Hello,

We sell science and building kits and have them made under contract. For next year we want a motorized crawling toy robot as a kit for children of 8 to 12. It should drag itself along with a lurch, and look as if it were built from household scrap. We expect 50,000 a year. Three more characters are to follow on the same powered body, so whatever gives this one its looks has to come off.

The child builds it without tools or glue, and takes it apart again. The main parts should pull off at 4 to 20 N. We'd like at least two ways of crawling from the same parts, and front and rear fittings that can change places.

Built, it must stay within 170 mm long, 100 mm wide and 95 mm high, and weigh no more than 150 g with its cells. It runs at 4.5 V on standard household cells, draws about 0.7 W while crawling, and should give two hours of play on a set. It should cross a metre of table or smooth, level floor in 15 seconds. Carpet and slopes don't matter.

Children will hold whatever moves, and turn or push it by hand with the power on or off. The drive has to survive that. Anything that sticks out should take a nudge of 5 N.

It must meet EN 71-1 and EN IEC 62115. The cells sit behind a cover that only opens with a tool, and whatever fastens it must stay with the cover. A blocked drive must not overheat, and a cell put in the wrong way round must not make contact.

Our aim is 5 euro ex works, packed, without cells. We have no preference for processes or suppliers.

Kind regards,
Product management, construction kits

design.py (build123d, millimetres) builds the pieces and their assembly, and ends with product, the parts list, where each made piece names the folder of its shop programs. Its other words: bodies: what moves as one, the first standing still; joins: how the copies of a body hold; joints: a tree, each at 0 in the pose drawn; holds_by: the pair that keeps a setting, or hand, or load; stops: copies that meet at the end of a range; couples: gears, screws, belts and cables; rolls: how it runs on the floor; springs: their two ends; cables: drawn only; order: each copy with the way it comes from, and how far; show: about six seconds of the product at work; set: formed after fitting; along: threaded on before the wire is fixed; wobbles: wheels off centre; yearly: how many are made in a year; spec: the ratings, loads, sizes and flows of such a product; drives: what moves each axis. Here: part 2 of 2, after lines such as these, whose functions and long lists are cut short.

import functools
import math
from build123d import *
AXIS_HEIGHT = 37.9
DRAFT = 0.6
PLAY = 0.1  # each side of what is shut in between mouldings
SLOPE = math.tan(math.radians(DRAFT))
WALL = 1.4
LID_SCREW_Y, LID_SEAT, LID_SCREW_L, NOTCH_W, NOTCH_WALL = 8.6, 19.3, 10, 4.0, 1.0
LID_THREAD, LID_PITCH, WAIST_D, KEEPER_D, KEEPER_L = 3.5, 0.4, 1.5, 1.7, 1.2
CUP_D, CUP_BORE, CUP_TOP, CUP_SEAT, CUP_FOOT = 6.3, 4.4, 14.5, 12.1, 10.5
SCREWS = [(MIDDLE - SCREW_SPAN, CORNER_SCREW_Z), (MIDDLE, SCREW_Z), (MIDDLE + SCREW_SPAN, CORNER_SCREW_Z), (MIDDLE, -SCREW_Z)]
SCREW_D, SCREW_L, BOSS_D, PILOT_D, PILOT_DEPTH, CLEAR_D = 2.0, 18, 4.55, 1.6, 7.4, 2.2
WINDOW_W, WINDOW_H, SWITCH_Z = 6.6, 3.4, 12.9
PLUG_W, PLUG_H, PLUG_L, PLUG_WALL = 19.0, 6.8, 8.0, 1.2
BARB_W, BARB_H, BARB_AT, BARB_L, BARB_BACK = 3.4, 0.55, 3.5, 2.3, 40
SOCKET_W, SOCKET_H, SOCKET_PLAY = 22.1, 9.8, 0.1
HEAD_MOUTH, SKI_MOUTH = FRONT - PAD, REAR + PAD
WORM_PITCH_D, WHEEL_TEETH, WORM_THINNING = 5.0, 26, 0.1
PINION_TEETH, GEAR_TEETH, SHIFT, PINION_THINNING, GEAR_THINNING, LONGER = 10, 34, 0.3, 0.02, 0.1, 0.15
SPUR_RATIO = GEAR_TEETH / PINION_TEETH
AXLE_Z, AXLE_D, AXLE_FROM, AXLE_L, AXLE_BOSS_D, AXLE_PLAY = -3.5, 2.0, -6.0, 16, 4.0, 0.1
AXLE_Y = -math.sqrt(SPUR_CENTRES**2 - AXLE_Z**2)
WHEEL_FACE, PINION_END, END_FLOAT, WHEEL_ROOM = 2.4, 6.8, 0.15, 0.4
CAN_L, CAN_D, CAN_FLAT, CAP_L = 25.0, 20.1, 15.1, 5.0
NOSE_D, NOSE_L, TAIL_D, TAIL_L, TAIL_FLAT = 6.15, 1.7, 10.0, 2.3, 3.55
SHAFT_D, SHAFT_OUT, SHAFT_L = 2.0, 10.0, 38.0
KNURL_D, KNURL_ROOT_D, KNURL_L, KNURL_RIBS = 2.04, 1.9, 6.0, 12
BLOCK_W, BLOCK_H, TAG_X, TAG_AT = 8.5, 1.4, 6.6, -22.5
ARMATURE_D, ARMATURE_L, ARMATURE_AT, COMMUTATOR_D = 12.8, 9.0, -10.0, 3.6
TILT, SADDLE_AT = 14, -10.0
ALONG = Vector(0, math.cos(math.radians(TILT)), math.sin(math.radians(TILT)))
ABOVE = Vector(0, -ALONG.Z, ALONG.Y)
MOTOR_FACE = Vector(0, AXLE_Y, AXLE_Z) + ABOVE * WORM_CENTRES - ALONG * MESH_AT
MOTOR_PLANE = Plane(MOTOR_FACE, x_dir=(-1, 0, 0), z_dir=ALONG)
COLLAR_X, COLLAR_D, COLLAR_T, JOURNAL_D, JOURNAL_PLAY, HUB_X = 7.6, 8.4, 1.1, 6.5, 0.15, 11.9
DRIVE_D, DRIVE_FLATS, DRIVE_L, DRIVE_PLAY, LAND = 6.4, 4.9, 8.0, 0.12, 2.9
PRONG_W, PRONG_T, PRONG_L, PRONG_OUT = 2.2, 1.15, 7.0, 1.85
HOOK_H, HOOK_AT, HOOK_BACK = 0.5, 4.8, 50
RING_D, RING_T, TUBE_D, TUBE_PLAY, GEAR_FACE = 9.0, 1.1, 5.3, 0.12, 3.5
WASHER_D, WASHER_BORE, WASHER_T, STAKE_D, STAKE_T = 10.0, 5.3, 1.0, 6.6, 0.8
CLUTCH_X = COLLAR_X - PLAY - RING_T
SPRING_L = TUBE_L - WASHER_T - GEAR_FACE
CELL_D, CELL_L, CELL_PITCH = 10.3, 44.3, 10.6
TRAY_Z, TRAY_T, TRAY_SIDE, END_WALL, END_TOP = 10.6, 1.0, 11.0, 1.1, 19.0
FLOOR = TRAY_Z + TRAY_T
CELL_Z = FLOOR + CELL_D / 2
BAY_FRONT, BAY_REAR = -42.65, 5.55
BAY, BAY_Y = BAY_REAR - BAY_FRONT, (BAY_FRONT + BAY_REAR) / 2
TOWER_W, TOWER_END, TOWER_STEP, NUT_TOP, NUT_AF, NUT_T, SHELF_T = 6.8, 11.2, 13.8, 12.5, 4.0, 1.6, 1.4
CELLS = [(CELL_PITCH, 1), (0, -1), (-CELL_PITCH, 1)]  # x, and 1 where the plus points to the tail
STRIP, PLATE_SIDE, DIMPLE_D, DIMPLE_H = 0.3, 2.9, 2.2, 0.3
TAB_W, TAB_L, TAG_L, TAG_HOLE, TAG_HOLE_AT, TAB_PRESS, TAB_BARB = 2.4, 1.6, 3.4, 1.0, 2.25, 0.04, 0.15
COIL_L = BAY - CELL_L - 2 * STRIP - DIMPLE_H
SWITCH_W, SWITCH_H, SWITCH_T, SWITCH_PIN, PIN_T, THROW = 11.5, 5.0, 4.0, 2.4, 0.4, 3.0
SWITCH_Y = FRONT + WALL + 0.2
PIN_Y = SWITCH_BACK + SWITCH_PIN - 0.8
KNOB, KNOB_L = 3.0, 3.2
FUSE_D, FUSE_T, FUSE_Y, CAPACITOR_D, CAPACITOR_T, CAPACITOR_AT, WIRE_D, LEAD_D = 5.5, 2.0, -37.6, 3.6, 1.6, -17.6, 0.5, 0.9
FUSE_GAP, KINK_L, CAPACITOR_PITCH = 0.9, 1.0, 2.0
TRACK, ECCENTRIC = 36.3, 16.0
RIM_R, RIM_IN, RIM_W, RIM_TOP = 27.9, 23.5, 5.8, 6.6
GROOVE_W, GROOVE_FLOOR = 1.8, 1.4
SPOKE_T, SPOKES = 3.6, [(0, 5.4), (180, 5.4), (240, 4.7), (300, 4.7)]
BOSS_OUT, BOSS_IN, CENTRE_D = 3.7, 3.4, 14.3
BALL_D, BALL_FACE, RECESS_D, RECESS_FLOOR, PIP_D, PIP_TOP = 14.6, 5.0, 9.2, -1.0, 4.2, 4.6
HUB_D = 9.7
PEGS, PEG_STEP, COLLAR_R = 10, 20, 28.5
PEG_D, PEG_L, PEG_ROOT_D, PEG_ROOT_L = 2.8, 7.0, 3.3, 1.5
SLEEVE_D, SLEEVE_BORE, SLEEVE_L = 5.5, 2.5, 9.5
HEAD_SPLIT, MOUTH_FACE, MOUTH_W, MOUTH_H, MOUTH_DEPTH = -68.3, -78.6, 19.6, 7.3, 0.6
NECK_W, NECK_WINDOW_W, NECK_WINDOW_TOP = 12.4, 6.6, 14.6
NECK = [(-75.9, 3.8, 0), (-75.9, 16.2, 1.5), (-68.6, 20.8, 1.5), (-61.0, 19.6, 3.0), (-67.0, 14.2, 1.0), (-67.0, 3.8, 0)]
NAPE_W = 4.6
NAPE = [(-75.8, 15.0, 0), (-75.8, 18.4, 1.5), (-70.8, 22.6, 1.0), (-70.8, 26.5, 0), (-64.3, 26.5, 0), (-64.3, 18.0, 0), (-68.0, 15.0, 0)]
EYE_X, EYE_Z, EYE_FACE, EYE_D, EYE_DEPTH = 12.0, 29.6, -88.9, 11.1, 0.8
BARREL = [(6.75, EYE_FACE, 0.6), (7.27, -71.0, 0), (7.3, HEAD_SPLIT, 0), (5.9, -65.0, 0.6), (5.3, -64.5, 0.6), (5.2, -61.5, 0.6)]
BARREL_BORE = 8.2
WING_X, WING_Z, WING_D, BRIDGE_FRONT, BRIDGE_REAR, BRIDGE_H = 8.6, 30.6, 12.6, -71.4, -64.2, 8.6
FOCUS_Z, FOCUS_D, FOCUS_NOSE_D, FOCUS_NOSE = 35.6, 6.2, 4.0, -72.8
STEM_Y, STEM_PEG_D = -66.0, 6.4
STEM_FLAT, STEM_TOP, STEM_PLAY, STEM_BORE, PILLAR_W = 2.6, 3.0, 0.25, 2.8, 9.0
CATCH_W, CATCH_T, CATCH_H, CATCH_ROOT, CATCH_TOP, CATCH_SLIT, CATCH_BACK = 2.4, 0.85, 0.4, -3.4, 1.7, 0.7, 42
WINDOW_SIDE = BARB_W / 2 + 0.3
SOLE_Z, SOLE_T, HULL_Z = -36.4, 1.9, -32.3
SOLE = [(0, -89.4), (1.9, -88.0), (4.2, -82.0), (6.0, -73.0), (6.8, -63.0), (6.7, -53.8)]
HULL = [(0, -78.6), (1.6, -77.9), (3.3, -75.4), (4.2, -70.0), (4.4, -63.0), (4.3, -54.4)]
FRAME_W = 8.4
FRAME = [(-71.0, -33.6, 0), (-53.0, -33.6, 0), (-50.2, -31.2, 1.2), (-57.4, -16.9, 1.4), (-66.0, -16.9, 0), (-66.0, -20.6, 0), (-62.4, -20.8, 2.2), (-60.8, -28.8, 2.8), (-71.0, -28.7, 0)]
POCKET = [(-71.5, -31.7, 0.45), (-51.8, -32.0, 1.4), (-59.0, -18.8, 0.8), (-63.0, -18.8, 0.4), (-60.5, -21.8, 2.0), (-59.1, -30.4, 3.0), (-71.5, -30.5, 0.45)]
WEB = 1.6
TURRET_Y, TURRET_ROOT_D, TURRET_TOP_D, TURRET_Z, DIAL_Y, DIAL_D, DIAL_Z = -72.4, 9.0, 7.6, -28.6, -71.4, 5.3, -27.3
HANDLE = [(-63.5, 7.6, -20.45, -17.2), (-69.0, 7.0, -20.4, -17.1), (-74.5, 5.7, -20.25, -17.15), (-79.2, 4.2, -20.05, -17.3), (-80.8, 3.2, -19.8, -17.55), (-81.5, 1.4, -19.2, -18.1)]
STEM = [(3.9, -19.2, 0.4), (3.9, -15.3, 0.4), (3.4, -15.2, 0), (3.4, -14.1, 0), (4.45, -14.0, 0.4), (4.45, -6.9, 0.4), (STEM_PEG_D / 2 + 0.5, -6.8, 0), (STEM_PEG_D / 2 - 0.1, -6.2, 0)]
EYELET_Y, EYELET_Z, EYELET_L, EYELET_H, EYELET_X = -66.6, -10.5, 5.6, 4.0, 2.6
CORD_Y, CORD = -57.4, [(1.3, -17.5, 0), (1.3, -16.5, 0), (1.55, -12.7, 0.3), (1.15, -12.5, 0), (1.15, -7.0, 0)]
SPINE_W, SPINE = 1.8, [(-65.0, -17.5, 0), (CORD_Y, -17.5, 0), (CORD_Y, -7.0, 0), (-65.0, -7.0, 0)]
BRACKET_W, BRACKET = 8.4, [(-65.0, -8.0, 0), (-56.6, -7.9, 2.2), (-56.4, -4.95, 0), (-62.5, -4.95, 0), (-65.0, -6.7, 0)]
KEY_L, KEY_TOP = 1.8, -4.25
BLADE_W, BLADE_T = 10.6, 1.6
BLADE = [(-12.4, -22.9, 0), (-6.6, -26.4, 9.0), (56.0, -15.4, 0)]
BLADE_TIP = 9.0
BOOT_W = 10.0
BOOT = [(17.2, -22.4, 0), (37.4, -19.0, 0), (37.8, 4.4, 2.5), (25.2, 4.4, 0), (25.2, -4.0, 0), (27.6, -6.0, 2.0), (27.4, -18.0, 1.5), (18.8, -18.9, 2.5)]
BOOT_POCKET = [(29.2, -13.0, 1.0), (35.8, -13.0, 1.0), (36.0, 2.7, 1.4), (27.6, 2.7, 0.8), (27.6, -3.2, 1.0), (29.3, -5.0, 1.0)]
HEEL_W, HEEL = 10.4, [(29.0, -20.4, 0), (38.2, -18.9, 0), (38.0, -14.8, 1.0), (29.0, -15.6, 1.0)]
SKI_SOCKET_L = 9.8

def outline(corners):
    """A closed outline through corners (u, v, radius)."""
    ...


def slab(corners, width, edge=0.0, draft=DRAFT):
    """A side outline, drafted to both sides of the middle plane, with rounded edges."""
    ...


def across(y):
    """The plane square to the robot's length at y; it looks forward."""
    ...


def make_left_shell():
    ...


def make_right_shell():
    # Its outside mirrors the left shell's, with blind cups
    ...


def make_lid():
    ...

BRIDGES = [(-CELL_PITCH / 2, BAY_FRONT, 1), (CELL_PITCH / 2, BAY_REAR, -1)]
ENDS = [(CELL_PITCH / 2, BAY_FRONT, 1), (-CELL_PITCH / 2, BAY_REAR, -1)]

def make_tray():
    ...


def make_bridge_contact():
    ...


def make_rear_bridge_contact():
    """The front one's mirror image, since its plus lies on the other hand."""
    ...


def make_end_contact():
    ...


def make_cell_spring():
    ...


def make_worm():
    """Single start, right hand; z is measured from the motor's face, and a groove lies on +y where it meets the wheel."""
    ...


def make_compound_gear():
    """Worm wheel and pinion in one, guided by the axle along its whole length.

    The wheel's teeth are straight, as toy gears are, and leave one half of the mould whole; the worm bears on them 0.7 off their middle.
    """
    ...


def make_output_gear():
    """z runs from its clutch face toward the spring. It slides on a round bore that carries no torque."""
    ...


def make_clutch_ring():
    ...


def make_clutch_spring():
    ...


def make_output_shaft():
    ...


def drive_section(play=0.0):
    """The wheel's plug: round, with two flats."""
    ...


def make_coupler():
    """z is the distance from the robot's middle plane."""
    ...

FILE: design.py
def rim_band(outer, inner, top, corner):
    with BuildSketch() as band:
        with Locations((-ECCENTRIC, 0)):
            Circle(outer)
            Circle(inner, mode=Mode.SUBTRACT)
        with Locations((-ECCENTRIC, top)):
            Rectangle(3 * outer, outer, align=(Align.CENTER, Align.MIN), mode=Mode.SUBTRACT)
        fillet(band.vertices().group_by(Axis.Y)[-1], corner)
    return band.sketch


PEG_ANGLES = [180 + k * PEG_STEP for k in range(PEGS)]


@functools.cache
def wheel_hollows():
    """The left wheel's core-outs: those open to the inner side, the one open to the outer side, and the hook's window under the hub."""
    mouth = HUB_X - TRACK
    with BuildPart() as inner:
        with BuildSketch(Plane.YZ.offset(-RIM_W / 2)):
            middle = (RIM_R + RIM_IN) / 2
            add(rim_band(middle + GROOVE_W / 2, middle - GROOVE_W / 2, RIM_TOP - 1.3, 0.7))
        extrude(amount=RIM_W - GROOVE_FLOOR, taper=1)
        with BuildSketch(Plane.YZ.offset(-BOSS_IN)):
            with Locations((-ECCENTRIC, 0)):
                Circle(CENTRE_D / 2 - 1.6)
        extrude(amount=BOSS_IN + BOSS_OUT - 1.6, taper=1)
        with BuildSketch(Plane.YZ.offset(mouth)):
            add(drive_section(DRIVE_PLAY))
        extrude(amount=RECESS_FLOOR - 1.6 - mouth, taper=DRAFT)
        with BuildSketch(Plane.YZ.offset(mouth)):
            add(drive_section(0.6))
        extrude(amount=0.6, taper=25)
        # The socket's floor rises to a ledge for the hook
        with BuildSketch(Plane.XZ):
            step, ledge = mouth + DRIVE_L + 0.3, PRONG_OUT + PLAY
            add(outline([(step, -DRIVE_FLATS / 2 - 0.1), (step + 1.2, -ledge), (RECESS_FLOOR - 1.5, SLOPE * (RECESS_FLOOR - step - 2.7) - ledge), (RECESS_FLOOR - 1.5, -DRIVE_FLATS / 2 - 0.1)]))
        extrude(amount=DRIVE_D, both=True, mode=Mode.SUBTRACT)
    with BuildPart() as window:
        with BuildSketch(Plane.XY.offset(0.2 - PRONG_OUT)):
            with Locations((mouth + DRIVE_L + HOOK_AT, 0)):
                Rectangle(PRONG_L - HOOK_AT + 0.3, PRONG_W + 0.6, align=(Align.MIN, Align.CENTER))
        extrude(amount=-HUB_D / 2, taper=-1)
    with BuildPart() as outer:
        with BuildSketch(Plane.XY):
            add(outline([(BALL_FACE, 0), (BALL_FACE, RECESS_D / 2), (RECESS_FLOOR, RECESS_D / 2 - 0.2, 0.5), (RECESS_FLOOR, PIP_D / 2 + 0.1, 0.5), (PIP_TOP, PIP_D / 2, 0.6), (PIP_TOP, 0)]))
        revolve(axis=Axis.X)
    return inner.part, outer.part, window.part


@functools.cache
def half_wheel():
    with BuildPart() as wheel:
        with BuildSketch(Plane.YZ):
            add(rim_band(RIM_R, RIM_IN, RIM_TOP, 1.3))
        extrude(amount=RIM_W / 2, taper=1)
        fillet(wheel.faces().sort_by(Axis.X)[-1].edges(), 0.6)
        mirror(about=Plane.YZ)
        for angle, width in SPOKES:
            with BuildSketch(Plane((0, -ECCENTRIC, 0), x_dir=(1, 0, 0), z_dir=Vector(0, 1, 0).rotate(Axis.X, angle))):
                RectangleRounded(SPOKE_T, width, 0.7)
            extrude(amount=RIM_IN + 0.6)
        with BuildPart(mode=Mode.PRIVATE) as peg:
            with BuildSketch(Plane.XY):
                end = COLLAR_R + PEG_L
                add(outline([(0, RIM_R - 0.8), (SLEEVE_D / 2 - 0.1, RIM_R - 0.8), (SLEEVE_D / 2 - 0.1, COLLAR_R), (PEG_ROOT_D / 2, COLLAR_R), (PEG_D / 2, COLLAR_R + PEG_ROOT_L), (PEG_D / 2, end, 0.7), (0, end)]))
            revolve(axis=Axis.Y)
        with Locations((0, -ECCENTRIC, 0)):
            add([peg.part.rotate(Axis.X, a) for a in PEG_ANGLES])
        # Centre boss, with the flat seat for a sticker
        with BuildSketch(Plane.XY):
            r = CENTRE_D / 2
            add(outline([(x, y - ECCENTRIC) for x, y in [(-BOSS_IN, 0), (-BOSS_IN, r - 0.08), (0, r), (BOSS_OUT, r - 0.08), (BOSS_OUT, 0)]]))
        revolve(axis=Axis((0, -ECCENTRIC, 0), (1, 0, 0)))
        fillet(wheel.faces().sort_by(Axis.X)[-1].edges(), 0.4)
        # Ball and hub on the output axis
        with BuildPart():
            Sphere(BALL_D / 2, rotation=(0, 90, 0))
            split(bisect_by=Plane.YZ.offset(BALL_FACE), keep=Keep.BOTTOM)
        with BuildSketch(Plane.YZ):
            Circle(HUB_D / 2)
        extrude(amount=HUB_X - TRACK, taper=DRAFT)
        add(wheel_hollows(), mode=Mode.SUBTRACT)
    return wheel.part


def make_left_wheel():
    with BuildPart() as wheel:
        add(half_wheel())
    return wheel.part


def make_right_wheel():
    with BuildPart() as wheel:
        add(half_wheel())
        mirror(about=Plane.YZ, mode=Mode.REPLACE)
    return wheel.part


def make_sleeve():
    with BuildPart() as sleeve:
        with BuildSketch():
            Circle(SLEEVE_D / 2)
            Circle(SLEEVE_BORE / 2, mode=Mode.SUBTRACT)
        extrude(amount=SLEEVE_L)
    return sleeve.part


def stem_peg(d):
    """The iron's peg, seen from above: round, with a flat that clocks it."""
    with BuildSketch() as peg:
        with Locations((0, STEM_Y)):
            Circle(d / 2)
        with Locations((0, STEM_Y + STEM_FLAT + (d - STEM_PEG_D) / 2)):
            Rectangle(d, d, align=(Align.CENTER, Align.MIN), mode=Mode.SUBTRACT)
    return peg.sketch


@functools.cache
def head_hollows():
    """The head's core-outs: those open to the rear, and those open to the underside."""
    flat = STEM_Y + STEM_FLAT
    with BuildPart() as rear:
        # Socket for the plug, which runs on past both sides of the iron's pillar
        with BuildSketch(across(HEAD_MOUTH)):
            SlotOverall(PLUG_W + 2 * SOCKET_PLAY + 0.05, PLUG_H + 2 * SOCKET_PLAY + 0.05)
        extrude(amount=HEAD_MOUTH - MOUTH_FACE - MOUTH_DEPTH - WALL, taper=DRAFT)
        with BuildSketch(Plane.XY):
            end = HEAD_MOUTH - PLUG_L - 0.3
            add(outline([(-PILLAR_W / 2, end), (-PILLAR_W / 2 - 0.2, MOUTH_FACE), (PILLAR_W / 2 + 0.2, MOUTH_FACE), (PILLAR_W / 2, end)]))
        extrude(amount=SOCKET_H, both=True, mode=Mode.SUBTRACT)
        with BuildSketch(across(HEAD_MOUTH)):
            SlotOverall(PLUG_W + 0.9, PLUG_H + 0.9)
        extrude(amount=0.8, taper=25)
        # A slit on three sides frees a leaf of the pillar's wall as the catch for the iron's peg
        with BuildSketch(across(end)):
            with Locations((0, CATCH_ROOT)):
                Rectangle(CATCH_W + 2 * CATCH_SLIT, STEM_TOP + 0.3 - CATCH_ROOT, align=(Align.CENTER, Align.MIN))
        extrude(amount=end - flat + CATCH_H + 0.1)
        with BuildPart(mode=Mode.SUBTRACT) as catch:
            with BuildSketch(Plane.YZ):
                face, crest = flat + STEM_PLAY / 2, flat - CATCH_H
                add(outline([(face, CATCH_ROOT), (face + CATCH_T, CATCH_ROOT), (face + CATCH_T, CATCH_TOP), (crest, CATCH_TOP), (crest, CATCH_TOP - 0.4), (face, CATCH_TOP - 1.4)]))
            extrude(amount=CATCH_W / 2, both=True)
        with BuildSketch(across(BARREL[-1][1])):
            with GridLocations(2 * EYE_X, 0, 2, 1), Locations((0, EYE_Z)):
                Circle(BARREL_BORE / 2)
        extrude(amount=BARREL[-1][1] - EYE_FACE - EYE_DEPTH - WALL, taper=DRAFT)
        with BuildSketch(across(BARREL[-1][1])):
            with Locations((0, EYE_Z - 0.2)):
                RectangleRounded(8.6, BRIDGE_H - 3.4, 1)
            with Locations((0, FOCUS_Z)):
                Circle(FOCUS_D / 2 - WALL)
            with GridLocations(EYE_X, 0, 2, 1), Locations((0, WING_Z + 2.8)):
                Circle(1.2)
            with Locations((0, 17.2)):
                RectangleRounded(NECK_W - 3.4, 2.2, 0.8)
        extrude(amount=BARREL[-1][1] - BRIDGE_FRONT - WALL, taper=DRAFT)
    with BuildPart() as under:
        with BuildSketch(Plane.XY.offset(-SOCKET_H / 2)):
            add(stem_peg(STEM_PEG_D + STEM_PLAY))
        extrude(amount=SOCKET_H / 2 + STEM_TOP + 0.3, taper=DRAFT)
        add(catch.part, mode=Mode.SUBTRACT)
        with BuildSketch(Plane.XY.offset(-SOCKET_H / 2)):
            add(stem_peg(STEM_PEG_D + 0.9))
        extrude(amount=0.7, taper=28)
        with BuildSketch(Plane.XY.offset(-SOCKET_H / 2)):
            with Locations((0, (MOUTH_FACE + MOUTH_DEPTH + STEM_Y - STEM_PEG_D / 2) / 2)):
                RectangleRounded(PILLAR_W - 2.4, 6.2, 1)
        extrude(amount=SOCKET_H - WALL, taper=1)
        with BuildSketch(Plane.XY.offset(-SOCKET_H / 2)):
            with Locations((0, HEAD_MOUTH - BARB_AT - 0.05)):
                Rectangle(2 * WINDOW_SIDE, BARB_L + 0.2, align=(Align.CENTER, Align.MAX))
        extrude(amount=(SOCKET_H - PLUG_H) / 2)
    return rear.part, under.part


def make_head():
    split_plane = across(HEAD_SPLIT)
    with BuildPart() as head:
        # Oval base
        with BuildSketch(split_plane) as oval:
            SlotOverall(SOCKET_W, SOCKET_H)
        extrude(amount=HEAD_SPLIT - MOUTH_FACE, taper=DRAFT)
        extrude(oval.sketch, amount=HEAD_SPLIT - HEAD_MOUTH, taper=DRAFT)
        fillet(head.faces().sort_by(Axis.Y)[0].edges(), 0.7)
        with BuildSketch(across(MOUTH_FACE)):
            SlotOverall(MOUTH_W, MOUTH_H)
        extrude(amount=-MOUTH_DEPTH, mode=Mode.SUBTRACT)
        # Neck with its window, and the nape above it
        for corners, width in ((NECK, NECK_W), (NAPE, NAPE_W)):
            with BuildPart() as limb:
                with BuildSketch(Plane.YZ):
                    add(outline(corners))
                extrude(amount=width, both=True)
                with BuildSketch(Plane.XY):
                    half = lambda y: width / 2 - abs(y - HEAD_SPLIT) * SLOPE
                    add(outline([(s * half(y), y) for s in (1, -1) for y in (MOUTH_FACE, HEAD_SPLIT, HEAD_MOUTH)[::s]]))
                extrude(amount=FOCUS_Z, mode=Mode.INTERSECT)
                low, high = corners[0][1], max(c[1] for c in NAPE)
                fillet([e for e in limb.edges() if e.bounding_box().size.X < 0.5 and low + 0.01 < e.center().Z < high - 0.01 and abs(e.center().Y - HEAD_SPLIT) > 0.01
                        and (corners is NECK or e.center().Y < HEAD_SPLIT and e.center().Z > low + 0.5 or e.center().Z > 20)], 0.8)
                if corners is NECK:
                    for way in (MOUTH_FACE, HEAD_MOUTH):
                        with BuildSketch(across(way)):
                            grow = 2 * SLOPE * abs(way - HEAD_SPLIT)
                            with Locations((0, NECK_WINDOW_TOP / 2)):
                                RectangleRounded(NECK_WINDOW_W + grow, NECK_WINDOW_TOP + grow, 0.6 + grow / 2)
                        extrude(amount=way - HEAD_SPLIT, taper=DRAFT, mode=Mode.SUBTRACT)
                    fillet([e for e in limb.faces().sort_by(Axis.Y)[0].edges() if abs(e.center().X) < NECK_WINDOW_W / 2 + 0.2 and low + 0.01 < e.center().Z < NECK_WINDOW_TOP + 0.2], 0.5)
        legs = [e for e in head.edges() if abs(e.center().Z - SOCKET_H / 2) < 0.15 and e.bounding_box().size.Z < 0.2 and e.bounding_box().size.Y < NECK[-1][0] - NECK[0][0]
                and NECK_WINDOW_W / 2 - 0.01 < abs(e.center().X) < NECK_W / 2 + 0.01 and NECK[0][0] - 0.01 < e.center().Y < NECK[-1][0] + 0.01]
        fillet(legs, 0.6)
        # Bridge and focusing knob
        with BuildSketch(split_plane) as bridge:
            with Locations((WING_X, WING_Z), (-WING_X, WING_Z)):
                Circle(WING_D / 2)
            with Locations((0, EYE_Z)):
                Rectangle(2 * WING_X, BRIDGE_H)
        extrude(amount=HEAD_SPLIT - BRIDGE_FRONT, taper=2)
        extrude(bridge.sketch, amount=HEAD_SPLIT - BRIDGE_REAR, taper=2)
        with BuildSketch(Plane.YZ):
            r, nose = FOCUS_D / 2, FOCUS_NOSE_D / 2
            add(outline([(y, FOCUS_Z + z, f) for y, z, f in [(FOCUS_NOSE, 0, 0), (FOCUS_NOSE, nose - 0.05, 0.8), (BRIDGE_FRONT + 0.2, nose, 0), (BRIDGE_FRONT + 0.2, r - 0.05, 0.7),
                                                           (HEAD_SPLIT, r, 0), (BRIDGE_REAR + 0.2, r - 0.08, 0.7), (BRIDGE_REAR + 0.2, 0, 0)]]))
        revolve(axis=Axis((0, 0, FOCUS_Z), (0, 1, 0)))
        # Eye barrels, each with a flat seat for its sticker
        with BuildPart(mode=Mode.PRIVATE) as barrel:
            with BuildSketch():
                add(outline([(0, EYE_FACE + EYE_DEPTH), (EYE_D / 2, EYE_FACE + EYE_DEPTH), (EYE_D / 2 + 0.05, EYE_FACE, 0.3), *BARREL, (0, BARREL[-1][1])]))
            revolve(axis=Axis.Y)
        with Locations((EYE_X, 0, EYE_Z), (-EYE_X, 0, EYE_Z)):
            add(barrel.part)
        add(head_hollows(), mode=Mode.SUBTRACT)
    return head.part


def plan(points, z, inset=0.0):
    """A pointed outline with a square heel, from the points of its left side."""
    last = len(points) - 1
    side = [(max(x - inset, 0), y + inset * (1 - 2 * k / last) ** 3) for k, (x, y) in enumerate(points)]
    with BuildSketch(Plane.XY.offset(z)) as sketch:
        with BuildLine():
            Spline(side, tangents=[(1, 0), (-0.04, 1)], tangent_scalars=[0.8, 1])
            Line(side[-1], (0, side[-1][1] + 0.15))
            mirror(about=Plane.YZ)
        make_face()
        fillet(sketch.vertices().group_by(Axis.X)[0] + sketch.vertices().group_by(Axis.X)[-1], 1.2)
    return sketch.sketch


@functools.cache
def iron_hollows():
    """The iron's core-outs: the stem's bore from above, and the turret's from below."""
    with BuildPart() as above:
        with BuildSketch(Plane.XY.offset(STEM_TOP)):
            with Locations((0, STEM_Y - 0.4)):
                Circle(STEM_BORE / 2)
        extrude(amount=STEM[0][1] - STEM_TOP, taper=DRAFT)
    with BuildPart() as below:
        with BuildSketch(Plane.XY.offset(SOLE_Z)):
            with Locations((0, TURRET_Y - 1.2)):
                Circle(1.7)
        extrude(amount=TURRET_Z - WALL - SOLE_Z, taper=3)
    return above.part, below.part

def make_iron():
    with BuildPart() as iron:
        # Sole plate and hull
        extrude(plan(SOLE, SOLE_Z), amount=SOLE_T, dir=(0, 0, 1))
        fillet(iron.edges().group_by(Axis.Z)[0], 0.8)
        fillet(iron.edges().group_by(Axis.Z)[-1], 0.5)
        between = [((a[0] * 0.55 + b[0] * 0.45), (a[1] * 0.6 + b[1] * 0.4)) for a, b in zip(SOLE, HULL)]
        loft([plan(SOLE, SOLE_Z + SOLE_T - 0.3, 0.45), plan(between, HULL_Z - 0.9), plan(HULL, HULL_Z)])
        # Frame, turret and dial
        add(slab(FRAME, FRAME_W, 0.7))
        with BuildPart() as turret:
            for z, y, d in ((HULL_Z - 1, TURRET_Y, TURRET_ROOT_D + 0.4), (TURRET_Z, TURRET_Y + 0.6, TURRET_TOP_D)):
                with BuildSketch(Plane.XY.offset(z)):
                    with Locations((0, y)):
                        Circle(d / 2)
            loft()
            fillet(turret.edges().group_by(Axis.Z)[-1], 0.6)
        with BuildSketch(Plane.YZ):
            add(outline([(DIAL_Y, TURRET_Z - 0.5), (DIAL_Y + DIAL_D / 2, TURRET_Z - 0.5), (DIAL_Y + DIAL_D / 2, DIAL_Z - 0.1, 0.6), (DIAL_Y, DIAL_Z)]))
        revolve(axis=Axis((0, DIAL_Y, 0), (0, 0, 1)))
        # Handle
        for y, width, low, high in HANDLE:
            with BuildSketch(across(y)):
                with Locations((0, (low + high) / 2)):
                    RectangleRounded(width, high - low, 0.42 * (high - low))
        loft()
        # Stem, the cord behind it on a web, the bracket that bears under the head, and the peg
        for y, corners in ((STEM_Y, STEM), (CORD_Y, CORD)):
            with BuildSketch(Plane.YZ):
                add(outline([(y, corners[0][1]), *((y + r, z, f) for r, z, f in corners), (y, corners[-1][1])]))
            revolve(axis=Axis((0, y, 0), (0, 0, 1)))
        add(slab(SPINE, SPINE_W))
        add(slab(BRACKET, BRACKET_W, 0.5))
        with BuildSketch(Plane.XY.offset(STEM[-2][1] - 0.5)):
            add(stem_peg(STEM_PEG_D))
        extrude(amount=STEM_TOP - STEM[-2][1] + 0.5)
        chamfer(iron.faces().sort_by(Axis.Z)[-1].edges(), 0.4)
        # The peg is a closed tube where it bends most; the head's catch clicks into a notch near its tip
        with BuildSketch(Plane.YZ):
            flat, rise = STEM_Y + STEM_FLAT, 1 / math.tan(math.radians(CATCH_BACK))
            floor = flat - CATCH_H - PLAY
            add(outline([(flat, CATCH_TOP + CATCH_H * rise), (floor, CATCH_TOP - PLAY * rise), (floor, CATCH_TOP - 0.6), (flat, CATCH_TOP - 1.6)]))
        extrude(amount=STEM_PEG_D, both=True, mode=Mode.SUBTRACT)
        # A key on the bracket enters the window under the head, and keeps the iron pointing ahead
        with BuildSketch(Plane.XY.offset(KEY_TOP)):
            with Locations((0, HEAD_MOUTH - BARB_AT - 0.15 - BARB_L / 2)):
                Rectangle(2 * (WINDOW_SIDE - PLAY), KEY_L)
        extrude(amount=BRACKET[2][1] - KEY_TOP - 0.5)
        chamfer(iron.faces().filter_by(Plane.XY).sort_by_distance((0, HEAD_MOUTH - BARB_AT - BARB_L / 2, KEY_TOP))[0].edges(), 0.2)
        # Side pockets
        with BuildPart(mode=Mode.SUBTRACT):
            with BuildSketch(Plane.YZ.offset(FRAME_W / 2 + 0.6)):
                add(outline(POCKET))
            extrude(amount=WEB / 2 - FRAME_W / 2 - 0.6, taper=DRAFT)
            with BuildSketch(Plane.YZ.offset(FRAME_W / 2 + 0.6)):
                with Locations((EYELET_Y, EYELET_Z)):
                    RectangleRounded(EYELET_L, EYELET_H, 1.2)
            extrude(amount=EYELET_X - FRAME_W / 2 - 0.6, taper=DRAFT)
            mirror(about=Plane.YZ)
        add(iron_hollows(), mode=Mode.SUBTRACT)
    return iron.part


@functools.cache
def ski_hollows():
    """The ski's core-outs: the socket from the front, and the heel's from below."""
    with BuildPart() as heel:
        with BuildSketch(Plane.XY.offset(HEEL[0][1] - 1.5)):
            with Locations((0, (HEEL[0][0] + HEEL[1][0]) / 2 - 1)):
                RectangleRounded(BOOT_W - 3.2, 7.2, 1)
        extrude(amount=BOOT_POCKET[0][1] - WALL - HEEL[0][1] + 1.5, taper=1)
    with BuildPart() as socket:
        with BuildSketch(across(SKI_MOUTH)):
            SlotOverall(PLUG_W + 2 * SOCKET_PLAY + 0.05, PLUG_H + 2 * SOCKET_PLAY + 0.05)
        extrude(amount=-PLUG_L - 0.3, taper=DRAFT)
        with BuildSketch(across(SKI_MOUTH)):
            SlotOverall(PLUG_W + 0.9, PLUG_H + 0.9)
        extrude(amount=-0.8, taper=25)
    return socket.part, heel.part


def make_ski():
    with BuildPart() as ski:
        # Blade with its upturned tip
        with BuildSketch(Plane.YZ):
            with BuildLine():
                FilletPolyline([b[:2] for b in BLADE], radius=BLADE[1][2])
            trace(line_width=BLADE_T)
        extrude(amount=BLADE_W / 2, taper=DRAFT)
        with BuildSketch(Plane.XY.offset(SOLE_Z)):
            tip, tail, half = BLADE[0][0] + 0.5, BLADE[-1][0] - 0.3, BLADE_W / 2 - 0.02
            add(outline([(0, tip), (half * 0.5, tip + 0.1, 2.5), (half, tip + BLADE_TIP * 0.55, 9), (half, tail, 2.5), (0, tail + 0.05)]))
        extrude(amount=-SOLE_Z, mode=Mode.INTERSECT)
        fillet([e for e in ski.edges() if e.bounding_box().max.X > 0.1 and e.length > BLADE_T and e.center().X > half - 0.05 and e.bounding_box().size.Y > 20], 0.5)
        mirror(about=Plane.YZ)
        # Boot and heel binding
        add(slab(BOOT, BOOT_W, 0.9))
        add(slab(HEEL, HEEL_W, 0.5))
        with BuildPart(mode=Mode.SUBTRACT):
            with BuildSketch(Plane.YZ.offset(BOOT_W / 2)):
                add(outline(BOOT_POCKET))
            extrude(amount=(WEB - BOOT_W) / 2, taper=1)
            mirror(about=Plane.YZ)
        # Socket for the rear plug; a slot across its floor catches the barb
        with BuildPart() as socket:
            with BuildSketch(Plane.YZ):
                with Locations((SKI_MOUTH, 0)):
                    Rectangle(SKI_SOCKET_L, SOCKET_H, align=(Align.MIN, Align.CENTER))
            extrude(amount=SOCKET_W / 2, taper=DRAFT)
            fillet(socket.faces().sort_by(Axis.X)[-1].edges().filter_by(Axis.Y, tolerance=1), SOCKET_H / 2 - 0.2)
            mirror(about=Plane.YZ)
        add(ski_hollows(), mode=Mode.SUBTRACT)
        with BuildPart(mode=Mode.SUBTRACT):
            with BuildSketch(Plane.YZ.offset(SOCKET_W / 2)):
                grow = SLOPE * SOCKET_W / 2
                with Locations((SKI_MOUTH + BARB_AT + 0.05 - grow, 0.4 - PLUG_H / 2)):
                    Rectangle(BARB_L + 0.2 + 2 * grow, 2.6, align=(Align.MIN, Align.MAX))
            extrude(amount=-SOCKET_W / 2, taper=DRAFT)
            mirror(about=Plane.YZ)
    return ski.part


# Bought parts


def make_motor():
    """Can, end cap and solder tags; z along the shaft from the front face, the tags toward +y."""
    with BuildPart() as motor:
        with BuildSketch():
            Circle(CAN_D / 2)
            Rectangle(CAN_D, CAN_FLAT, mode=Mode.INTERSECT)
        extrude(amount=-CAN_L)
        fillet(motor.faces().sort_by(Axis.Z)[-1].edges(), 0.8)
        with BuildSketch():
            Circle(NOSE_D / 2)
        extrude(amount=NOSE_L)
        with BuildSketch(Plane.XY.offset(-CAN_L)):
            Circle(TAIL_D / 2)
            with Locations((0, -TAIL_FLAT)):
                Rectangle(TAIL_D, TAIL_D, align=(Align.CENTER, Align.MAX), mode=Mode.SUBTRACT)
        extrude(amount=-TAIL_L)
        with Locations((0, CAN_FLAT / 2, -CAN_L)):
            Box(BLOCK_W, BLOCK_H, CAP_L, align=(Align.CENTER, Align.MIN, Align.MIN))
        with Locations((0, CAN_FLAT / 2 + BLOCK_H, TAG_AT)):
            Box(2 * TAG_X, 0.3, 2, align=(Align.CENTER, Align.MAX, Align.CENTER))
        with BuildSketch(Plane.XY.offset(-CAN_L)):
            with GridLocations(CAN_D, 0, 2, 1):
                SlotOverall(3.6, 1.8)
        extrude(amount=CAP_L + 1.3, mode=Mode.SUBTRACT)
        Hole(SHAFT_D / 2 + 0.03)
        with BuildSketch(Plane.XY.offset(-0.8)):
            Circle(ARMATURE_D / 2 + 0.4)
        extrude(amount=2 - CAN_L, mode=Mode.SUBTRACT)
    return motor.part


def make_motor_rotor():
    """Shaft with its knurled end, three-pole armature, windings and commutator."""
    with BuildPart() as shaft:
        with Locations((0, 0, SHAFT_OUT)):
            Cylinder(SHAFT_D / 2, SHAFT_L, align=(Align.CENTER, Align.CENTER, Align.MAX))
        chamfer(shaft.edges().filter_by(GeomType.CIRCLE), 0.3)
        with BuildSketch(Plane.XY.offset(SHAFT_OUT - 0.6)):
            Circle(SHAFT_D)
        extrude(amount=-KNURL_L, mode=Mode.SUBTRACT)
        with BuildSketch(Plane.XY.offset(SHAFT_OUT - 0.6)):
            Circle(KNURL_D / 2)
            with PolarLocations(KNURL_ROOT_D / 2 + 0.2, KNURL_RIBS):
                Circle(0.2, mode=Mode.SUBTRACT)
        extrude(amount=-KNURL_L)
        with BuildSketch(Plane.XY.offset(ARMATURE_AT)):
            Circle(ARMATURE_D / 2)
            with PolarLocations(ARMATURE_D / 2, 3):
                Rectangle(4, 1.4, mode=Mode.SUBTRACT)
        extrude(amount=ARMATURE_L / 2, both=True)
        with Locations((0, 0, ARMATURE_AT)):
            Cylinder(ARMATURE_D / 2 - 1.6, ARMATURE_L + 5)
            Cylinder(COMMUTATOR_D / 2, CAN_L + ARMATURE_AT - 1.3, align=(Align.CENTER, Align.CENTER, Align.MAX))
    return shaft.part


def make_capacitor():
    """In the motor's coordinates: a disc on the can's flat; its leads lie on the end cap's block, away from the minus tag, and turn out to the motor's tags."""
    level = CAN_FLAT / 2 + BLOCK_H + WIRE_D / 2
    with BuildPart() as capacitor:
        with Locations((0, level - 0.4, CAPACITOR_AT)):
            Cylinder(CAPACITOR_D / 2, CAPACITOR_T, rotation=(90, 0, 0))
        fillet(capacitor.edges().filter_by(GeomType.CIRCLE), 0.35)
        for side in (1, -1):
            with BuildLine():
                x, turn = side * CAPACITOR_PITCH / 2, TAG_AT + 0.7
                path = FilletPolyline([(x, level, CAPACITOR_AT), (x, level, turn), (side * (TAG_X - 1.2), level, turn)], radius=1)
            with BuildSketch(Plane(path @ 0, z_dir=path % 0)):
                Circle(WIRE_D / 2)
            sweep(path=path)
    return capacitor.part


def make_fuse():
    """In the body's coordinates: it runs hot when tripped, so kinked legs hold it off the tray; one goes through the minus tag and one up the side of the switch's left pin."""
    level, tag, pin = TRAY_Z - FUSE_GAP - FUSE_T / 2, ENDS[0][0], THROW - (PIN_T + WIRE_D) / 2
    rim, legs = FUSE_Y - FUSE_D / 2, FLOOR - TAG_HOLE_AT - (TAG_HOLE - WIRE_D) / 2
    with BuildPart() as fuse:
        with Locations(((tag + pin) / 2, FUSE_Y, level)):
            Cylinder(FUSE_D / 2, FUSE_T)
        fillet(fuse.edges().filter_by(GeomType.CIRCLE), 0.7)
        for x, end in ((tag, [(BAY_FRONT - 0.4, legs)]), (pin, [(PIN_Y, legs), (PIN_Y, SWITCH_Z + 0.6)])):
            with BuildLine():
                path = FilletPolyline([(x, y, z) for y, z in [(FUSE_Y, level), (rim, level), (rim - KINK_L, legs), *end]], radius=0.8)
            with BuildSketch(Plane(path @ 0, z_dir=path % 0)):
                Circle(WIRE_D / 2)
            sweep(path=path)
    return fuse.part


def make_switch():
    """Its face lies at y = 0 and its three pins point to +y."""
    with BuildPart() as switch:
        Box(SWITCH_W, SWITCH_T, SWITCH_H, align=(Align.CENTER, Align.MIN, Align.CENTER))
        Box(KNOB + THROW, 1.5, KNOB + 0.1, align=(Align.CENTER, Align.MIN, Align.CENTER), mode=Mode.SUBTRACT)
        with Locations((0, 0.4, 0)):
            Box(KNOB + 2 * THROW + 1.2, 1.1, KNOB + 0.9, align=(Align.CENTER, Align.MIN, Align.CENTER), mode=Mode.SUBTRACT)
        with Locations(*[(x, SWITCH_T, 0) for x in (-THROW, 0, THROW)]):
            Box(PIN_T, SWITCH_PIN, 1.4, align=(Align.CENTER, Align.MIN, Align.CENTER))
    return switch.part


def make_slider():
    with BuildPart() as slider:
        with Locations((0, 0.5, 0)):
            Box(KNOB, KNOB_L + 0.5, KNOB, align=(Align.CENTER, Align.MAX, Align.CENTER))
        chamfer(slider.faces().sort_by(Axis.Y)[0].edges(), 0.2)
        with Locations((0, 0.45, 0)):
            Box(KNOB + THROW + 1.0, 1.0, KNOB + 0.8, align=(Align.CENTER, Align.MIN, Align.CENTER))
    return slider.part


def make_cell():
    with BuildPart() as cell:
        Cylinder(CELL_D / 2, CELL_L - 1.2, align=(Align.CENTER, Align.CENTER, Align.MIN))
        fillet(cell.edges().filter_by(GeomType.CIRCLE), 0.45)
        Cylinder(1.85, CELL_L, align=(Align.CENTER, Align.CENTER, Align.MIN))
    return cell.part


def pan_screw(head_d, head_h, length, tip_d, tip_l):
    with BuildPart() as screw:
        with BuildSketch(Plane.XZ):
            add(outline([(0, -length), (tip_d / 2, -length), (SCREW_D / 2, tip_l - length), (SCREW_D / 2, 0), (head_d / 2, 0), (head_d / 2, head_h - 0.15, 0.7), (0.9, head_h), (0, head_h)]))
        revolve(axis=Axis.Z)
        with BuildSketch(Plane.XZ, Plane.YZ):
            add(outline([(-1.1, head_h + 0.01), (-0.3, head_h - 1.1), (0.3, head_h - 1.1), (1.1, head_h + 0.01)]))
        extrude(amount=0.25, both=True, mode=Mode.SUBTRACT)
    return screw.part


def make_shell_screw():
    return pan_screw(3.8, 1.66, SCREW_L, 0.4, 1.6)


def make_lid_screw():
    with BuildPart() as screw:
        add(pan_screw(3.5, 1.3, LID_SCREW_L, 1.5, 0.24))
        with BuildSketch():
            Circle(SCREW_D)
            Circle(WAIST_D / 2, mode=Mode.SUBTRACT)
        extrude(amount=LID_THREAD - LID_SCREW_L, mode=Mode.SUBTRACT)
    return screw.part


def make_lid_nut():
    with BuildPart() as nut:
        with BuildSketch():
            RegularPolygon(NUT_AF / 2, 6, major_radius=False)
            Circle(SCREW_D / 2, mode=Mode.SUBTRACT)
        extrude(amount=NUT_T)
    return nut.part


def make_clutch_washer():
    with BuildPart() as washer:
        with BuildSketch():
            Circle(WASHER_D / 2)
            Circle(WASHER_BORE / 2, mode=Mode.SUBTRACT)
        extrude(amount=WASHER_T)
    return washer.part


def make_gear_axle():
    with BuildPart() as axle:
        Cylinder(AXLE_D / 2, AXLE_L, align=(Align.CENTER, Align.CENTER, Align.MIN))
        chamfer(axle.edges().filter_by(GeomType.CIRCLE), 0.2)
    return axle.part


# Places
BODY = Location((0, 0, AXIS_HEIGHT))
MOTOR = BODY * MOTOR_PLANE.location

# The output gear has a tooth toward the tail; compound gear and worm are turned to mesh with it
CENTRE_LINE = math.degrees(math.atan2(-AXLE_Z, -AXLE_Y))
COMPOUND_TURN = CENTRE_LINE + (CENTRE_LINE - 180 / GEAR_TEETH) * SPUR_RATIO
WORM_TURN = (COMPOUND_TURN - 90 - TILT) * WHEEL_TEETH + 180


def on_axis(x, y=0.0, z=0.0, way=1):
    """Stands a piece's z along the robot's x."""
    return BODY * Plane((x, y, z), x_dir=(0, 1, 0), z_dir=(way, 0, 0)).location


def on_wall(x, y, way):
    return BODY * Plane((x, y, FLOOR), x_dir=(-way, 0, 0), z_dir=(0, way, 0)).location


def in_bay(x, way, out):
    """On a cell's axis, that far out from the plate at its minus end; z points to its plus, toward the tail (way 1) or the head (way -1)."""
    return BODY * Plane((x, BAY_Y - way * (BAY / 2 - STRIP - out), CELL_Z), x_dir=(1, 0, 0), z_dir=(0, way, 0)).location


def on_peg(side, angle):
    return BODY * Location((side * TRACK, -ECCENTRIC, 0), (angle - 90, 0, 0)) * Location((0, 0, COLLAR_R))


if __name__ == "__main__":
    sleeve, cell, coupler, shell_screw = make_sleeve(), make_cell(), make_coupler(), make_shell_screw()
    end_contact, cell_spring = make_end_contact(), make_cell_spring()
    assembly = Compound(children=[
        BODY * make_right_shell(),  # Right shell-1
        BODY * make_left_shell(),  # Left shell-1
        *[on_axis(CUP_SEAT, y, z) * shell_screw for y, z in SCREWS],  # Shell screw
        BODY * make_tray(),  # Tray-1
        on_wall(*BRIDGES[0]) * make_bridge_contact(),  # Bridge contact-1
        on_wall(*BRIDGES[1]) * make_rear_bridge_contact(),  # Rear bridge contact-1
        *[on_wall(*spot) * end_contact for spot in ENDS],  # End contact
        *[in_bay(x, way, 0) * cell_spring for x, way in CELLS],  # Cell spring
        *[in_bay(x, way, COIL_L) * cell for x, way in CELLS],  # Cell
        BODY * make_lid(),  # Lid-1
        BODY * Location((0, LID_SCREW_Y, LID_SEAT)) * make_lid_screw(),  # Lid screw-1
        BODY * Location((0, LID_SCREW_Y, NUT_TOP - NUT_T)) * make_lid_nut(),  # Lid nut-1
        BODY * Location((0, SWITCH_Y, SWITCH_Z)) * make_switch(),  # Switch-1
        BODY * Location((-THROW / 2, SWITCH_Y, SWITCH_Z)) * make_slider(),  # Switch slider-1
        BODY * make_fuse(),  # Fuse-1
        MOTOR * make_motor(),  # Motor-1
        MOTOR * make_motor_rotor(),  # Motor rotor-1
        MOTOR * make_capacitor(),  # Capacitor-1
        MOTOR * Location((0, 0, 0), (0, 0, WORM_TURN)) * make_worm(),  # Worm-1
        on_axis(AXLE_FROM, AXLE_Y, AXLE_Z) * make_gear_axle(),  # Gear axle-1
        on_axis(0, AXLE_Y, AXLE_Z) * Location((0, 0, 0), (0, 0, COMPOUND_TURN)) * make_compound_gear(),  # Compound gear-1
        on_axis(0) * make_output_shaft(),  # Output shaft-1
        on_axis(CLUTCH_X, way=-1) * make_output_gear(),  # Output gear-1
        on_axis(CLUTCH_X, way=-1) * make_clutch_ring(),  # Clutch ring-1
        on_axis(CLUTCH_X - GEAR_FACE, way=-1) * make_clutch_spring(),  # Clutch spring-1
        on_axis(CLUTCH_X - GEAR_FACE - SPRING_L, way=-1) * make_clutch_washer(),  # Clutch washer-1
        *[on_axis(0, way=way) * coupler for way in (1, -1)],  # Coupler
        BODY * Location((TRACK, 0, 0)) * make_left_wheel(),  # Left wheel-1
        BODY * Location((-TRACK, 0, 0)) * make_right_wheel(),  # Right wheel-1
        *[on_peg(side, angle) * sleeve for side in (1, -1) for angle in PEG_ANGLES],  # Sleeve
        BODY * make_head(),  # Head-1
        BODY * make_iron(),  # Iron-1
        BODY * make_ski(),  # Ski-1
    ])


def world(x, y, z):
    return [round(x, 3), round(y, 3), round(z + AXIS_HEIGHT, 3)]


def on_motor(x, above, along):
    return world(*(MOTOR_FACE + Vector(x, 0, 0) + ABOVE * above + ALONG * along))


def copies(name, first, last):
    return [f"{name}-{k}" for k in range(first, last + 1)]


def lead(colour, *corners):
    """A lead laid through corners in the body's coordinates, bent to three diameters."""
    way = Wire(FilletPolyline(corners, radius=3 * LEAD_D).edges())
    spots = [(edge @ 0, edge % 0) for edge in way.order_edges() if edge.length > 0.3] + [(way @ 1, way % 1)]
    return {"d": LEAD_D, "finish": f"{colour} plastic", "through": [["body", world(*at), [round(v, 3) for v in heading]] for at, heading in spots]}


WHITE, OCHRE, GREY, BLUE = "#ecebee plastic", "#c8862c plastic", "#6b6d70 plastic", "#1440c4 plastic"
MOTOR_NAME = "brushed DC motor size 130, 4.5 V 0.72 A stalled, 8250 rpm, 3.1 mN m, knurled shaft"
SWITCH_NAME = "slide switch 1P2T 1 A 30 V, 3 mm travel"
LEFT, RIGHT, UP, DOWN, AHEAD, ASTERN = [1, 0, 0], [-1, 0, 0], [0, 0, 1], [0, 0, -1], [0, -1, 0], [0, 1, 0]
SHAFT_WAY = list(ALONG)
LEFT_SLEEVES, RIGHT_SLEEVES = copies("Sleeve", 1, PEGS), copies("Sleeve", PEGS + 1, 2 * PEGS)
PEG_WAYS = [[0, math.cos(math.radians(a)), math.sin(math.radians(a))] for a in PEG_ANGLES]
TAG = MOTOR_FACE + ABOVE * (CAN_FLAT / 2 + BLOCK_H + LEAD_D / 2) + ALONG * TAG_AT
CHANNEL_X, CHANNEL_Z, TAG_Z, PIN_SIDE = -CELL_PITCH / 2, TRAY_Z + 0.8, FLOOR - TAG_HOLE_AT, (PIN_T + LEAD_D) / 2
# Each cell's spring and the contact that it is soldered to
SPRING_SEATS = [("Cell spring-1", "End contact-1"), ("Cell spring-2", "Rear bridge contact-1"), ("Cell spring-3", "Bridge contact-1")]

product = {
    "name": "Rusty crawling robot kit",
    "yearly": 50000,
    "pieces": {
        "Right shell": {"folder": "right_shell", "material": "ABS", "finish": WHITE},
        "Left shell": {"folder": "left_shell", "material": "ABS", "finish": WHITE},
        "Tray": {"folder": "tray", "material": "ABS", "finish": WHITE},
        "Lid": {"folder": "lid", "material": "ABS", "finish": WHITE},
        "Bridge contact": {"folder": "bridge_contact", "material": "steel DC01", "finish": "nickel"},
        "Rear bridge contact": {"folder": "rear_bridge_contact", "material": "steel DC01", "finish": "nickel"},
        "End contact": {"folder": "end_contact", "material": "steel DC01", "finish": "nickel"},
        "Cell spring": {"folder": "cell_spring", "material": "spring steel", "finish": "nickel"},
        "Worm": {"folder": "worm", "material": "acetal (POM)", "finish": "white plastic"},
        "Compound gear": {"folder": "compound_gear", "material": "PA6", "finish": "#e9e2c8 plastic"},
        "Output gear": {"folder": "output_gear", "material": "acetal (POM)", "finish": "white plastic"},
        "Clutch ring": {"folder": "clutch_ring", "material": "PA6", "finish": "#e9e2c8 plastic", "set": True},
        "Clutch spring": {"folder": "clutch_spring", "material": "spring steel", "finish": "steel"},
        "Output shaft": {"folder": "output_shaft", "material": "free-cutting steel 11SMnPb30", "finish": "nickel"},
        "Coupler": {"folder": "coupler", "material": "acetal (POM)", "finish": "black plastic"},
        "Left wheel": {"folder": "left_wheel", "material": "ABS", "finish": OCHRE},
        "Right wheel": {"folder": "right_wheel", "material": "ABS", "finish": OCHRE},
        "Sleeve": {"folder": "sleeve", "material": "silicone", "finish": "black rubber"},
        "Head": {"folder": "head", "material": "ABS", "finish": GREY},
        "Iron": {"folder": "iron", "material": "ABS", "finish": BLUE},
        "Ski": {"folder": "ski", "material": "ABS", "finish": BLUE},
        "Shell screw": {"bought": f"TAPPING 2x{SCREW_L}"},
        "Lid screw": {"bought": f"captive pan head screw M2x{LID_SCREW_L}, cross recess, nylon patch", "material": "steel", "finish": "zinc steel", "grams": 0.3,
                      "threads": [{"male": True, "d": SCREW_D, "pitch": LID_PITCH, "from": [0, 0, LID_THREAD - LID_SCREW_L], "to": [0, 0, -LID_SCREW_L]}]},
        "Lid nut": {"bought": "ISO4032 M2"},
        "Clutch washer": {"bought": "ISO7089 M5"},
        "Gear axle": {"bought": f"ISO2338 2x{AXLE_L}"},
        "Cell": {"bought": "CELL AAA", "grams": 11.5},
        "Motor": {"bought": MOTOR_NAME, "material": "steel", "finish": "zinc steel", "grams": 11},
        "Motor rotor": {"bought": MOTOR_NAME, "material": "steel", "finish": "steel", "grams": 6},
        "Switch": {"bought": SWITCH_NAME, "material": "steel", "finish": "zinc steel", "grams": 0.6},
        "Switch slider": {"bought": SWITCH_NAME, "material": "PA6", "finish": "black plastic", "grams": 0.1},
        "Capacitor": {"bought": "ceramic disc capacitor 100 nF 50 V", "finish": "#c46a2a plastic", "grams": 0.1},
        "Fuse": {"bought": "resettable PTC fuse 16 V, holds 0.25 A, trips at 0.5 A, 1 ohm", "finish": "#d9b327 plastic", "grams": 0.2},
    },
    "bodies": {
        "body": ["Right shell-1"],
        "wheels": ["Output shaft-1", "Output gear-1", "Clutch ring-1", "Clutch spring-1", "Clutch washer-1", "Coupler-1", "Coupler-2", "Left wheel-1", "Right wheel-1", *LEFT_SLEEVES, *RIGHT_SLEEVES],
        "compound gear": ["Compound gear-1"],
        "rotor": ["Motor rotor-1", "Worm-1"],
        "slider": ["Switch slider-1"],
    },
    "joins": [
        ["Worm-1", "Motor rotor-1", "press"],  # on the shaft's knurl
        ["Clutch ring-1", "Clutch washer-1", "stake"],
        ["Coupler-1", "Output shaft-1", "press"],
        ["Coupler-2", "Output shaft-1", "press"],
        ["Left wheel-1", "Coupler-1", "snap"],
        ["Right wheel-1", "Coupler-2", "snap"],
        *[[s, "Left wheel-1", "press"] for s in LEFT_SLEEVES],
        *[[s, "Right wheel-1", "press"] for s in RIGHT_SLEEVES],
        *[[c, "Tray-1", "press"] for c in ("Bridge contact-1", "Rear bridge contact-1", *copies("End contact", 1, 2))],
        ["Lid nut-1", "Tray-1", "press"],
        ["Capacitor-1", "Motor-1", "solder"],
        *[[spring, plate, "solder"] for spring, plate in SPRING_SEATS],
        ["Fuse-1", "End contact-1", "solder"],
        ["Fuse-1", "Switch-1", "solder"],
        ["Iron-1", "Head-1", "snap"],
        *[[part, shell, "snap"] for part in ("Head-1", "Ski-1") for shell in ("Left shell-1", "Right shell-1")],
    ],
    "joints": [
        {"name": "wheels", "type": "hinge", "on": "body", "moves": "wheels", "at": world(0, 0, 0), "axis": LEFT},
        {"name": "compound gear", "type": "hinge", "on": "body", "moves": "compound gear", "at": world(0, AXLE_Y, AXLE_Z), "axis": LEFT},
        {"name": "rotor", "type": "hinge", "on": "body", "moves": "rotor", "at": on_motor(0, 0, 0), "axis": SHAFT_WAY},
        {"name": "switch", "type": "slide", "on": "body", "moves": "slider", "at": world(-THROW / 2, SWITCH_Y, SWITCH_Z), "axis": LEFT, "range": [0, THROW], "holds_by": ["Switch slider-1", "Switch-1"]},
    ],
    "stops": [{"joint": "switch", "at": at, "between": ["Switch slider-1", "Switch-1"]} for at in (0, THROW)],
    "couples": [
        {"follows": "compound gear", "drive": "rotor", "ratio": 1 / WHEEL_TEETH, "between": ["Compound gear-1", "Worm-1"]},
        {"follows": "wheels", "drive": "compound gear", "ratio": -1 / SPUR_RATIO, "between": ["Output gear-1", "Compound gear-1"]},
    ],
    # The motor has 6.25 ohm and 4.8 mN m/A. Behind fresh cells (0.6 ohm) and the fuse (1 ohm) it runs at 8070 rpm, and stalls at 0.57 A and 2.4 mN m.
    # Worm (5.7 degrees) and spur stage are greased: 44% at a friction of 0.1, 35% at 0.15. So the wheels turn at 91 rpm free and stall at 95 to 75 mN m,
    # at 71 to 56 with 1.2 V a cell. Lifting the robot on its longest tips takes 43 for a moment, and a whole turn under 20 as a mean.
    # The clutch's spring gives 14.9 N seated and 17.5 on the dogs' crests: it lets go at 62 to 77 mN m at these frictions, and at 120 dry (0.25); the teeth bear 270.
    "drives": [{"joint": "rotor", "by": ["Motor-1", "Motor rotor-1"], "rated": 0.001, "peak": 0.0024, "speed": 48400}],
    "rolls": {"along": AHEAD, "wheels": [["wheels", *LEFT_SLEEVES, *RIGHT_SLEEVES]], "driven_by": "wheels", "wobbles": True},
    "springs": [
        {"copy": "Clutch spring-1", "from": ["wheels", world(CLUTCH_X - GEAR_FACE, 0, 0)], "to": ["wheels", world(CLUTCH_X - GEAR_FACE - SPRING_L, 0, 0)]},
        *[{"copy": f"Cell spring-{k}", "from": ["body", list(in_bay(x, way, 0).position)], "to": ["body", list(in_bay(x, way, COIL_L).position)]} for k, (x, way) in enumerate(CELLS, 1)],
    ],
    # One rail: three LR03 cells in series, 4.5 V; 0.06 A free, 0.17 A crawling and 0.57 A stalled. The two leads are 28 AWG, soldered.
    # Plus tag (End contact-2) - red lead, gripped in the tray's channel - motor - black lead - the switch's middle pin; its left pin - fuse - minus tag (End contact-1).
    # The fuse trips on a stall that the clutch doesn't relieve; it lies close over the motor's can, whose warmth trips it at the lower current of used cells too.
    # The capacitor lies across the motor's tags. The switch is off with its slider to the robot's right, as drawn, and is the only stop; there is no board, brake or sensor.
    "cables": [
        lead("red", (CHANNEL_X, BAY_REAR - STRIP, TAG_Z), (CHANNEL_X, BAY_REAR - 3, TAG_Z), (CHANNEL_X, BAY_REAR - 7, CHANNEL_Z), (CHANNEL_X, BAY_FRONT + 7, CHANNEL_Z), (0.6 - TAG_X, TAG.Y, TAG.Z)),
        lead("black", (-PIN_SIDE, PIN_Y, SWITCH_Z), (-PIN_SIDE, PIN_Y, TAG.Z + 1.2), (TAG_X - 0.6, TAG.Y, TAG.Z)),
    ],
    "order": [
        {"group": "motor", "steps": [
            {"put": ["Motor-1", "Motor rotor-1"]},
            {"put": ["Worm-1"], "from": SHAFT_WAY, "travel": 12},
            {"put": ["Capacitor-1"], "from": list(ABOVE), "travel": 6}]},
        *[{"group": plate, "steps": [{"put": [plate]}, {"put": [spring], "from": [0, way, 0], "travel": 4}]} for (spring, plate), (_, way) in zip(SPRING_SEATS, CELLS)],
        {"group": "tray", "steps": [
            {"put": ["Tray-1"]},
            *[{"put": [f"@{plate}"], "from": UP, "travel": 15} for _, plate in SPRING_SEATS],
            {"put": ["End contact-2"], "from": UP, "travel": 15},
            {"put": ["Lid nut-1"], "from": DOWN, "travel": 6},
            {"put": ["Switch-1", "Switch slider-1"], "from": UP, "travel": 10},
            {"put": ["Fuse-1"], "path": [[0, 0.9, 0], [0, 0, -10]]}]},
        {"group": "clutch", "steps": [
            {"put": ["Clutch ring-1"]},
            {"put": ["Output gear-1"], "from": RIGHT, "travel": 18},
            {"put": ["Clutch spring-1"], "from": RIGHT, "travel": 15},
            {"put": ["Clutch washer-1"], "from": RIGHT, "travel": 6}]},
        {"group": "output", "steps": [
            {"put": ["Coupler-1"]},
            {"put": ["Output shaft-1"], "from": RIGHT, "travel": 12},
            {"put": ["@clutch"], "from": RIGHT, "travel": 28},
            {"put": ["Coupler-2"], "from": RIGHT, "travel": 12}]},
        {"group": "left wheel", "steps": [{"put": ["Left wheel-1"]}, *[{"put": [s], "from": way, "travel": 10} for s, way in zip(LEFT_SLEEVES, PEG_WAYS)]]},
        {"group": "right wheel", "steps": [{"put": ["Right wheel-1"]}, *[{"put": [s], "from": way, "travel": 10} for s, way in zip(RIGHT_SLEEVES, PEG_WAYS)]]},
        {"group": "head", "steps": [{"put": ["Head-1"]}, {"put": ["Iron-1"], "from": DOWN, "travel": 12}]},
        {"put": ["Right shell-1"]},
        {"put": ["@output"], "from": LEFT, "travel": 35},
        {"put": ["Compound gear-1"], "path": [[WHEEL_FACE / 2 + 0.25, 0, 0], [0, -7, 0], [15, 0, 0]]},
        {"put": ["Gear axle-1"], "from": LEFT, "travel": 20},
        # Teeth, dogs and journals are greased. Motor and tray are wired in a jig, where they lie as they will in the shell, and go in together
        {"put": ["@motor", "@tray"], "from": LEFT, "travel": 40},
        {"put": ["Left shell-1"], "from": LEFT, "travel": 35},
        {"put": copies("Shell screw", 1, 4), "from": LEFT, "travel": 25},
        {"put": copies("Cell", 1, 3), "from": UP, "travel": 20},
        {"put": ["Lid-1"], "path": [[0, 2.2, 0], [0, 0, 15]]},
        {"put": ["Lid screw-1"], "from": UP, "travel": 15},
        {"put": ["@left wheel"], "from": LEFT, "travel": 20},
        {"put": ["@right wheel"], "from": RIGHT, "travel": 20},
        {"put": ["@head"], "from": AHEAD, "travel": 15},
        {"put": ["Ski-1"], "from": ASTERN, "travel": 40},
    ],
    "show": [{"move": {"switch": THROW}, "seconds": 0.6}, {"move": {"rotor": -3 * 360 * WHEEL_TEETH * SPUR_RATIO}, "seconds": 4.8, "steady": True}, {"move": {"switch": 0}, "seconds": 0.6}],
    "spec": {"grams": 118, "volts": 4.5, "watts": 0.7},
}
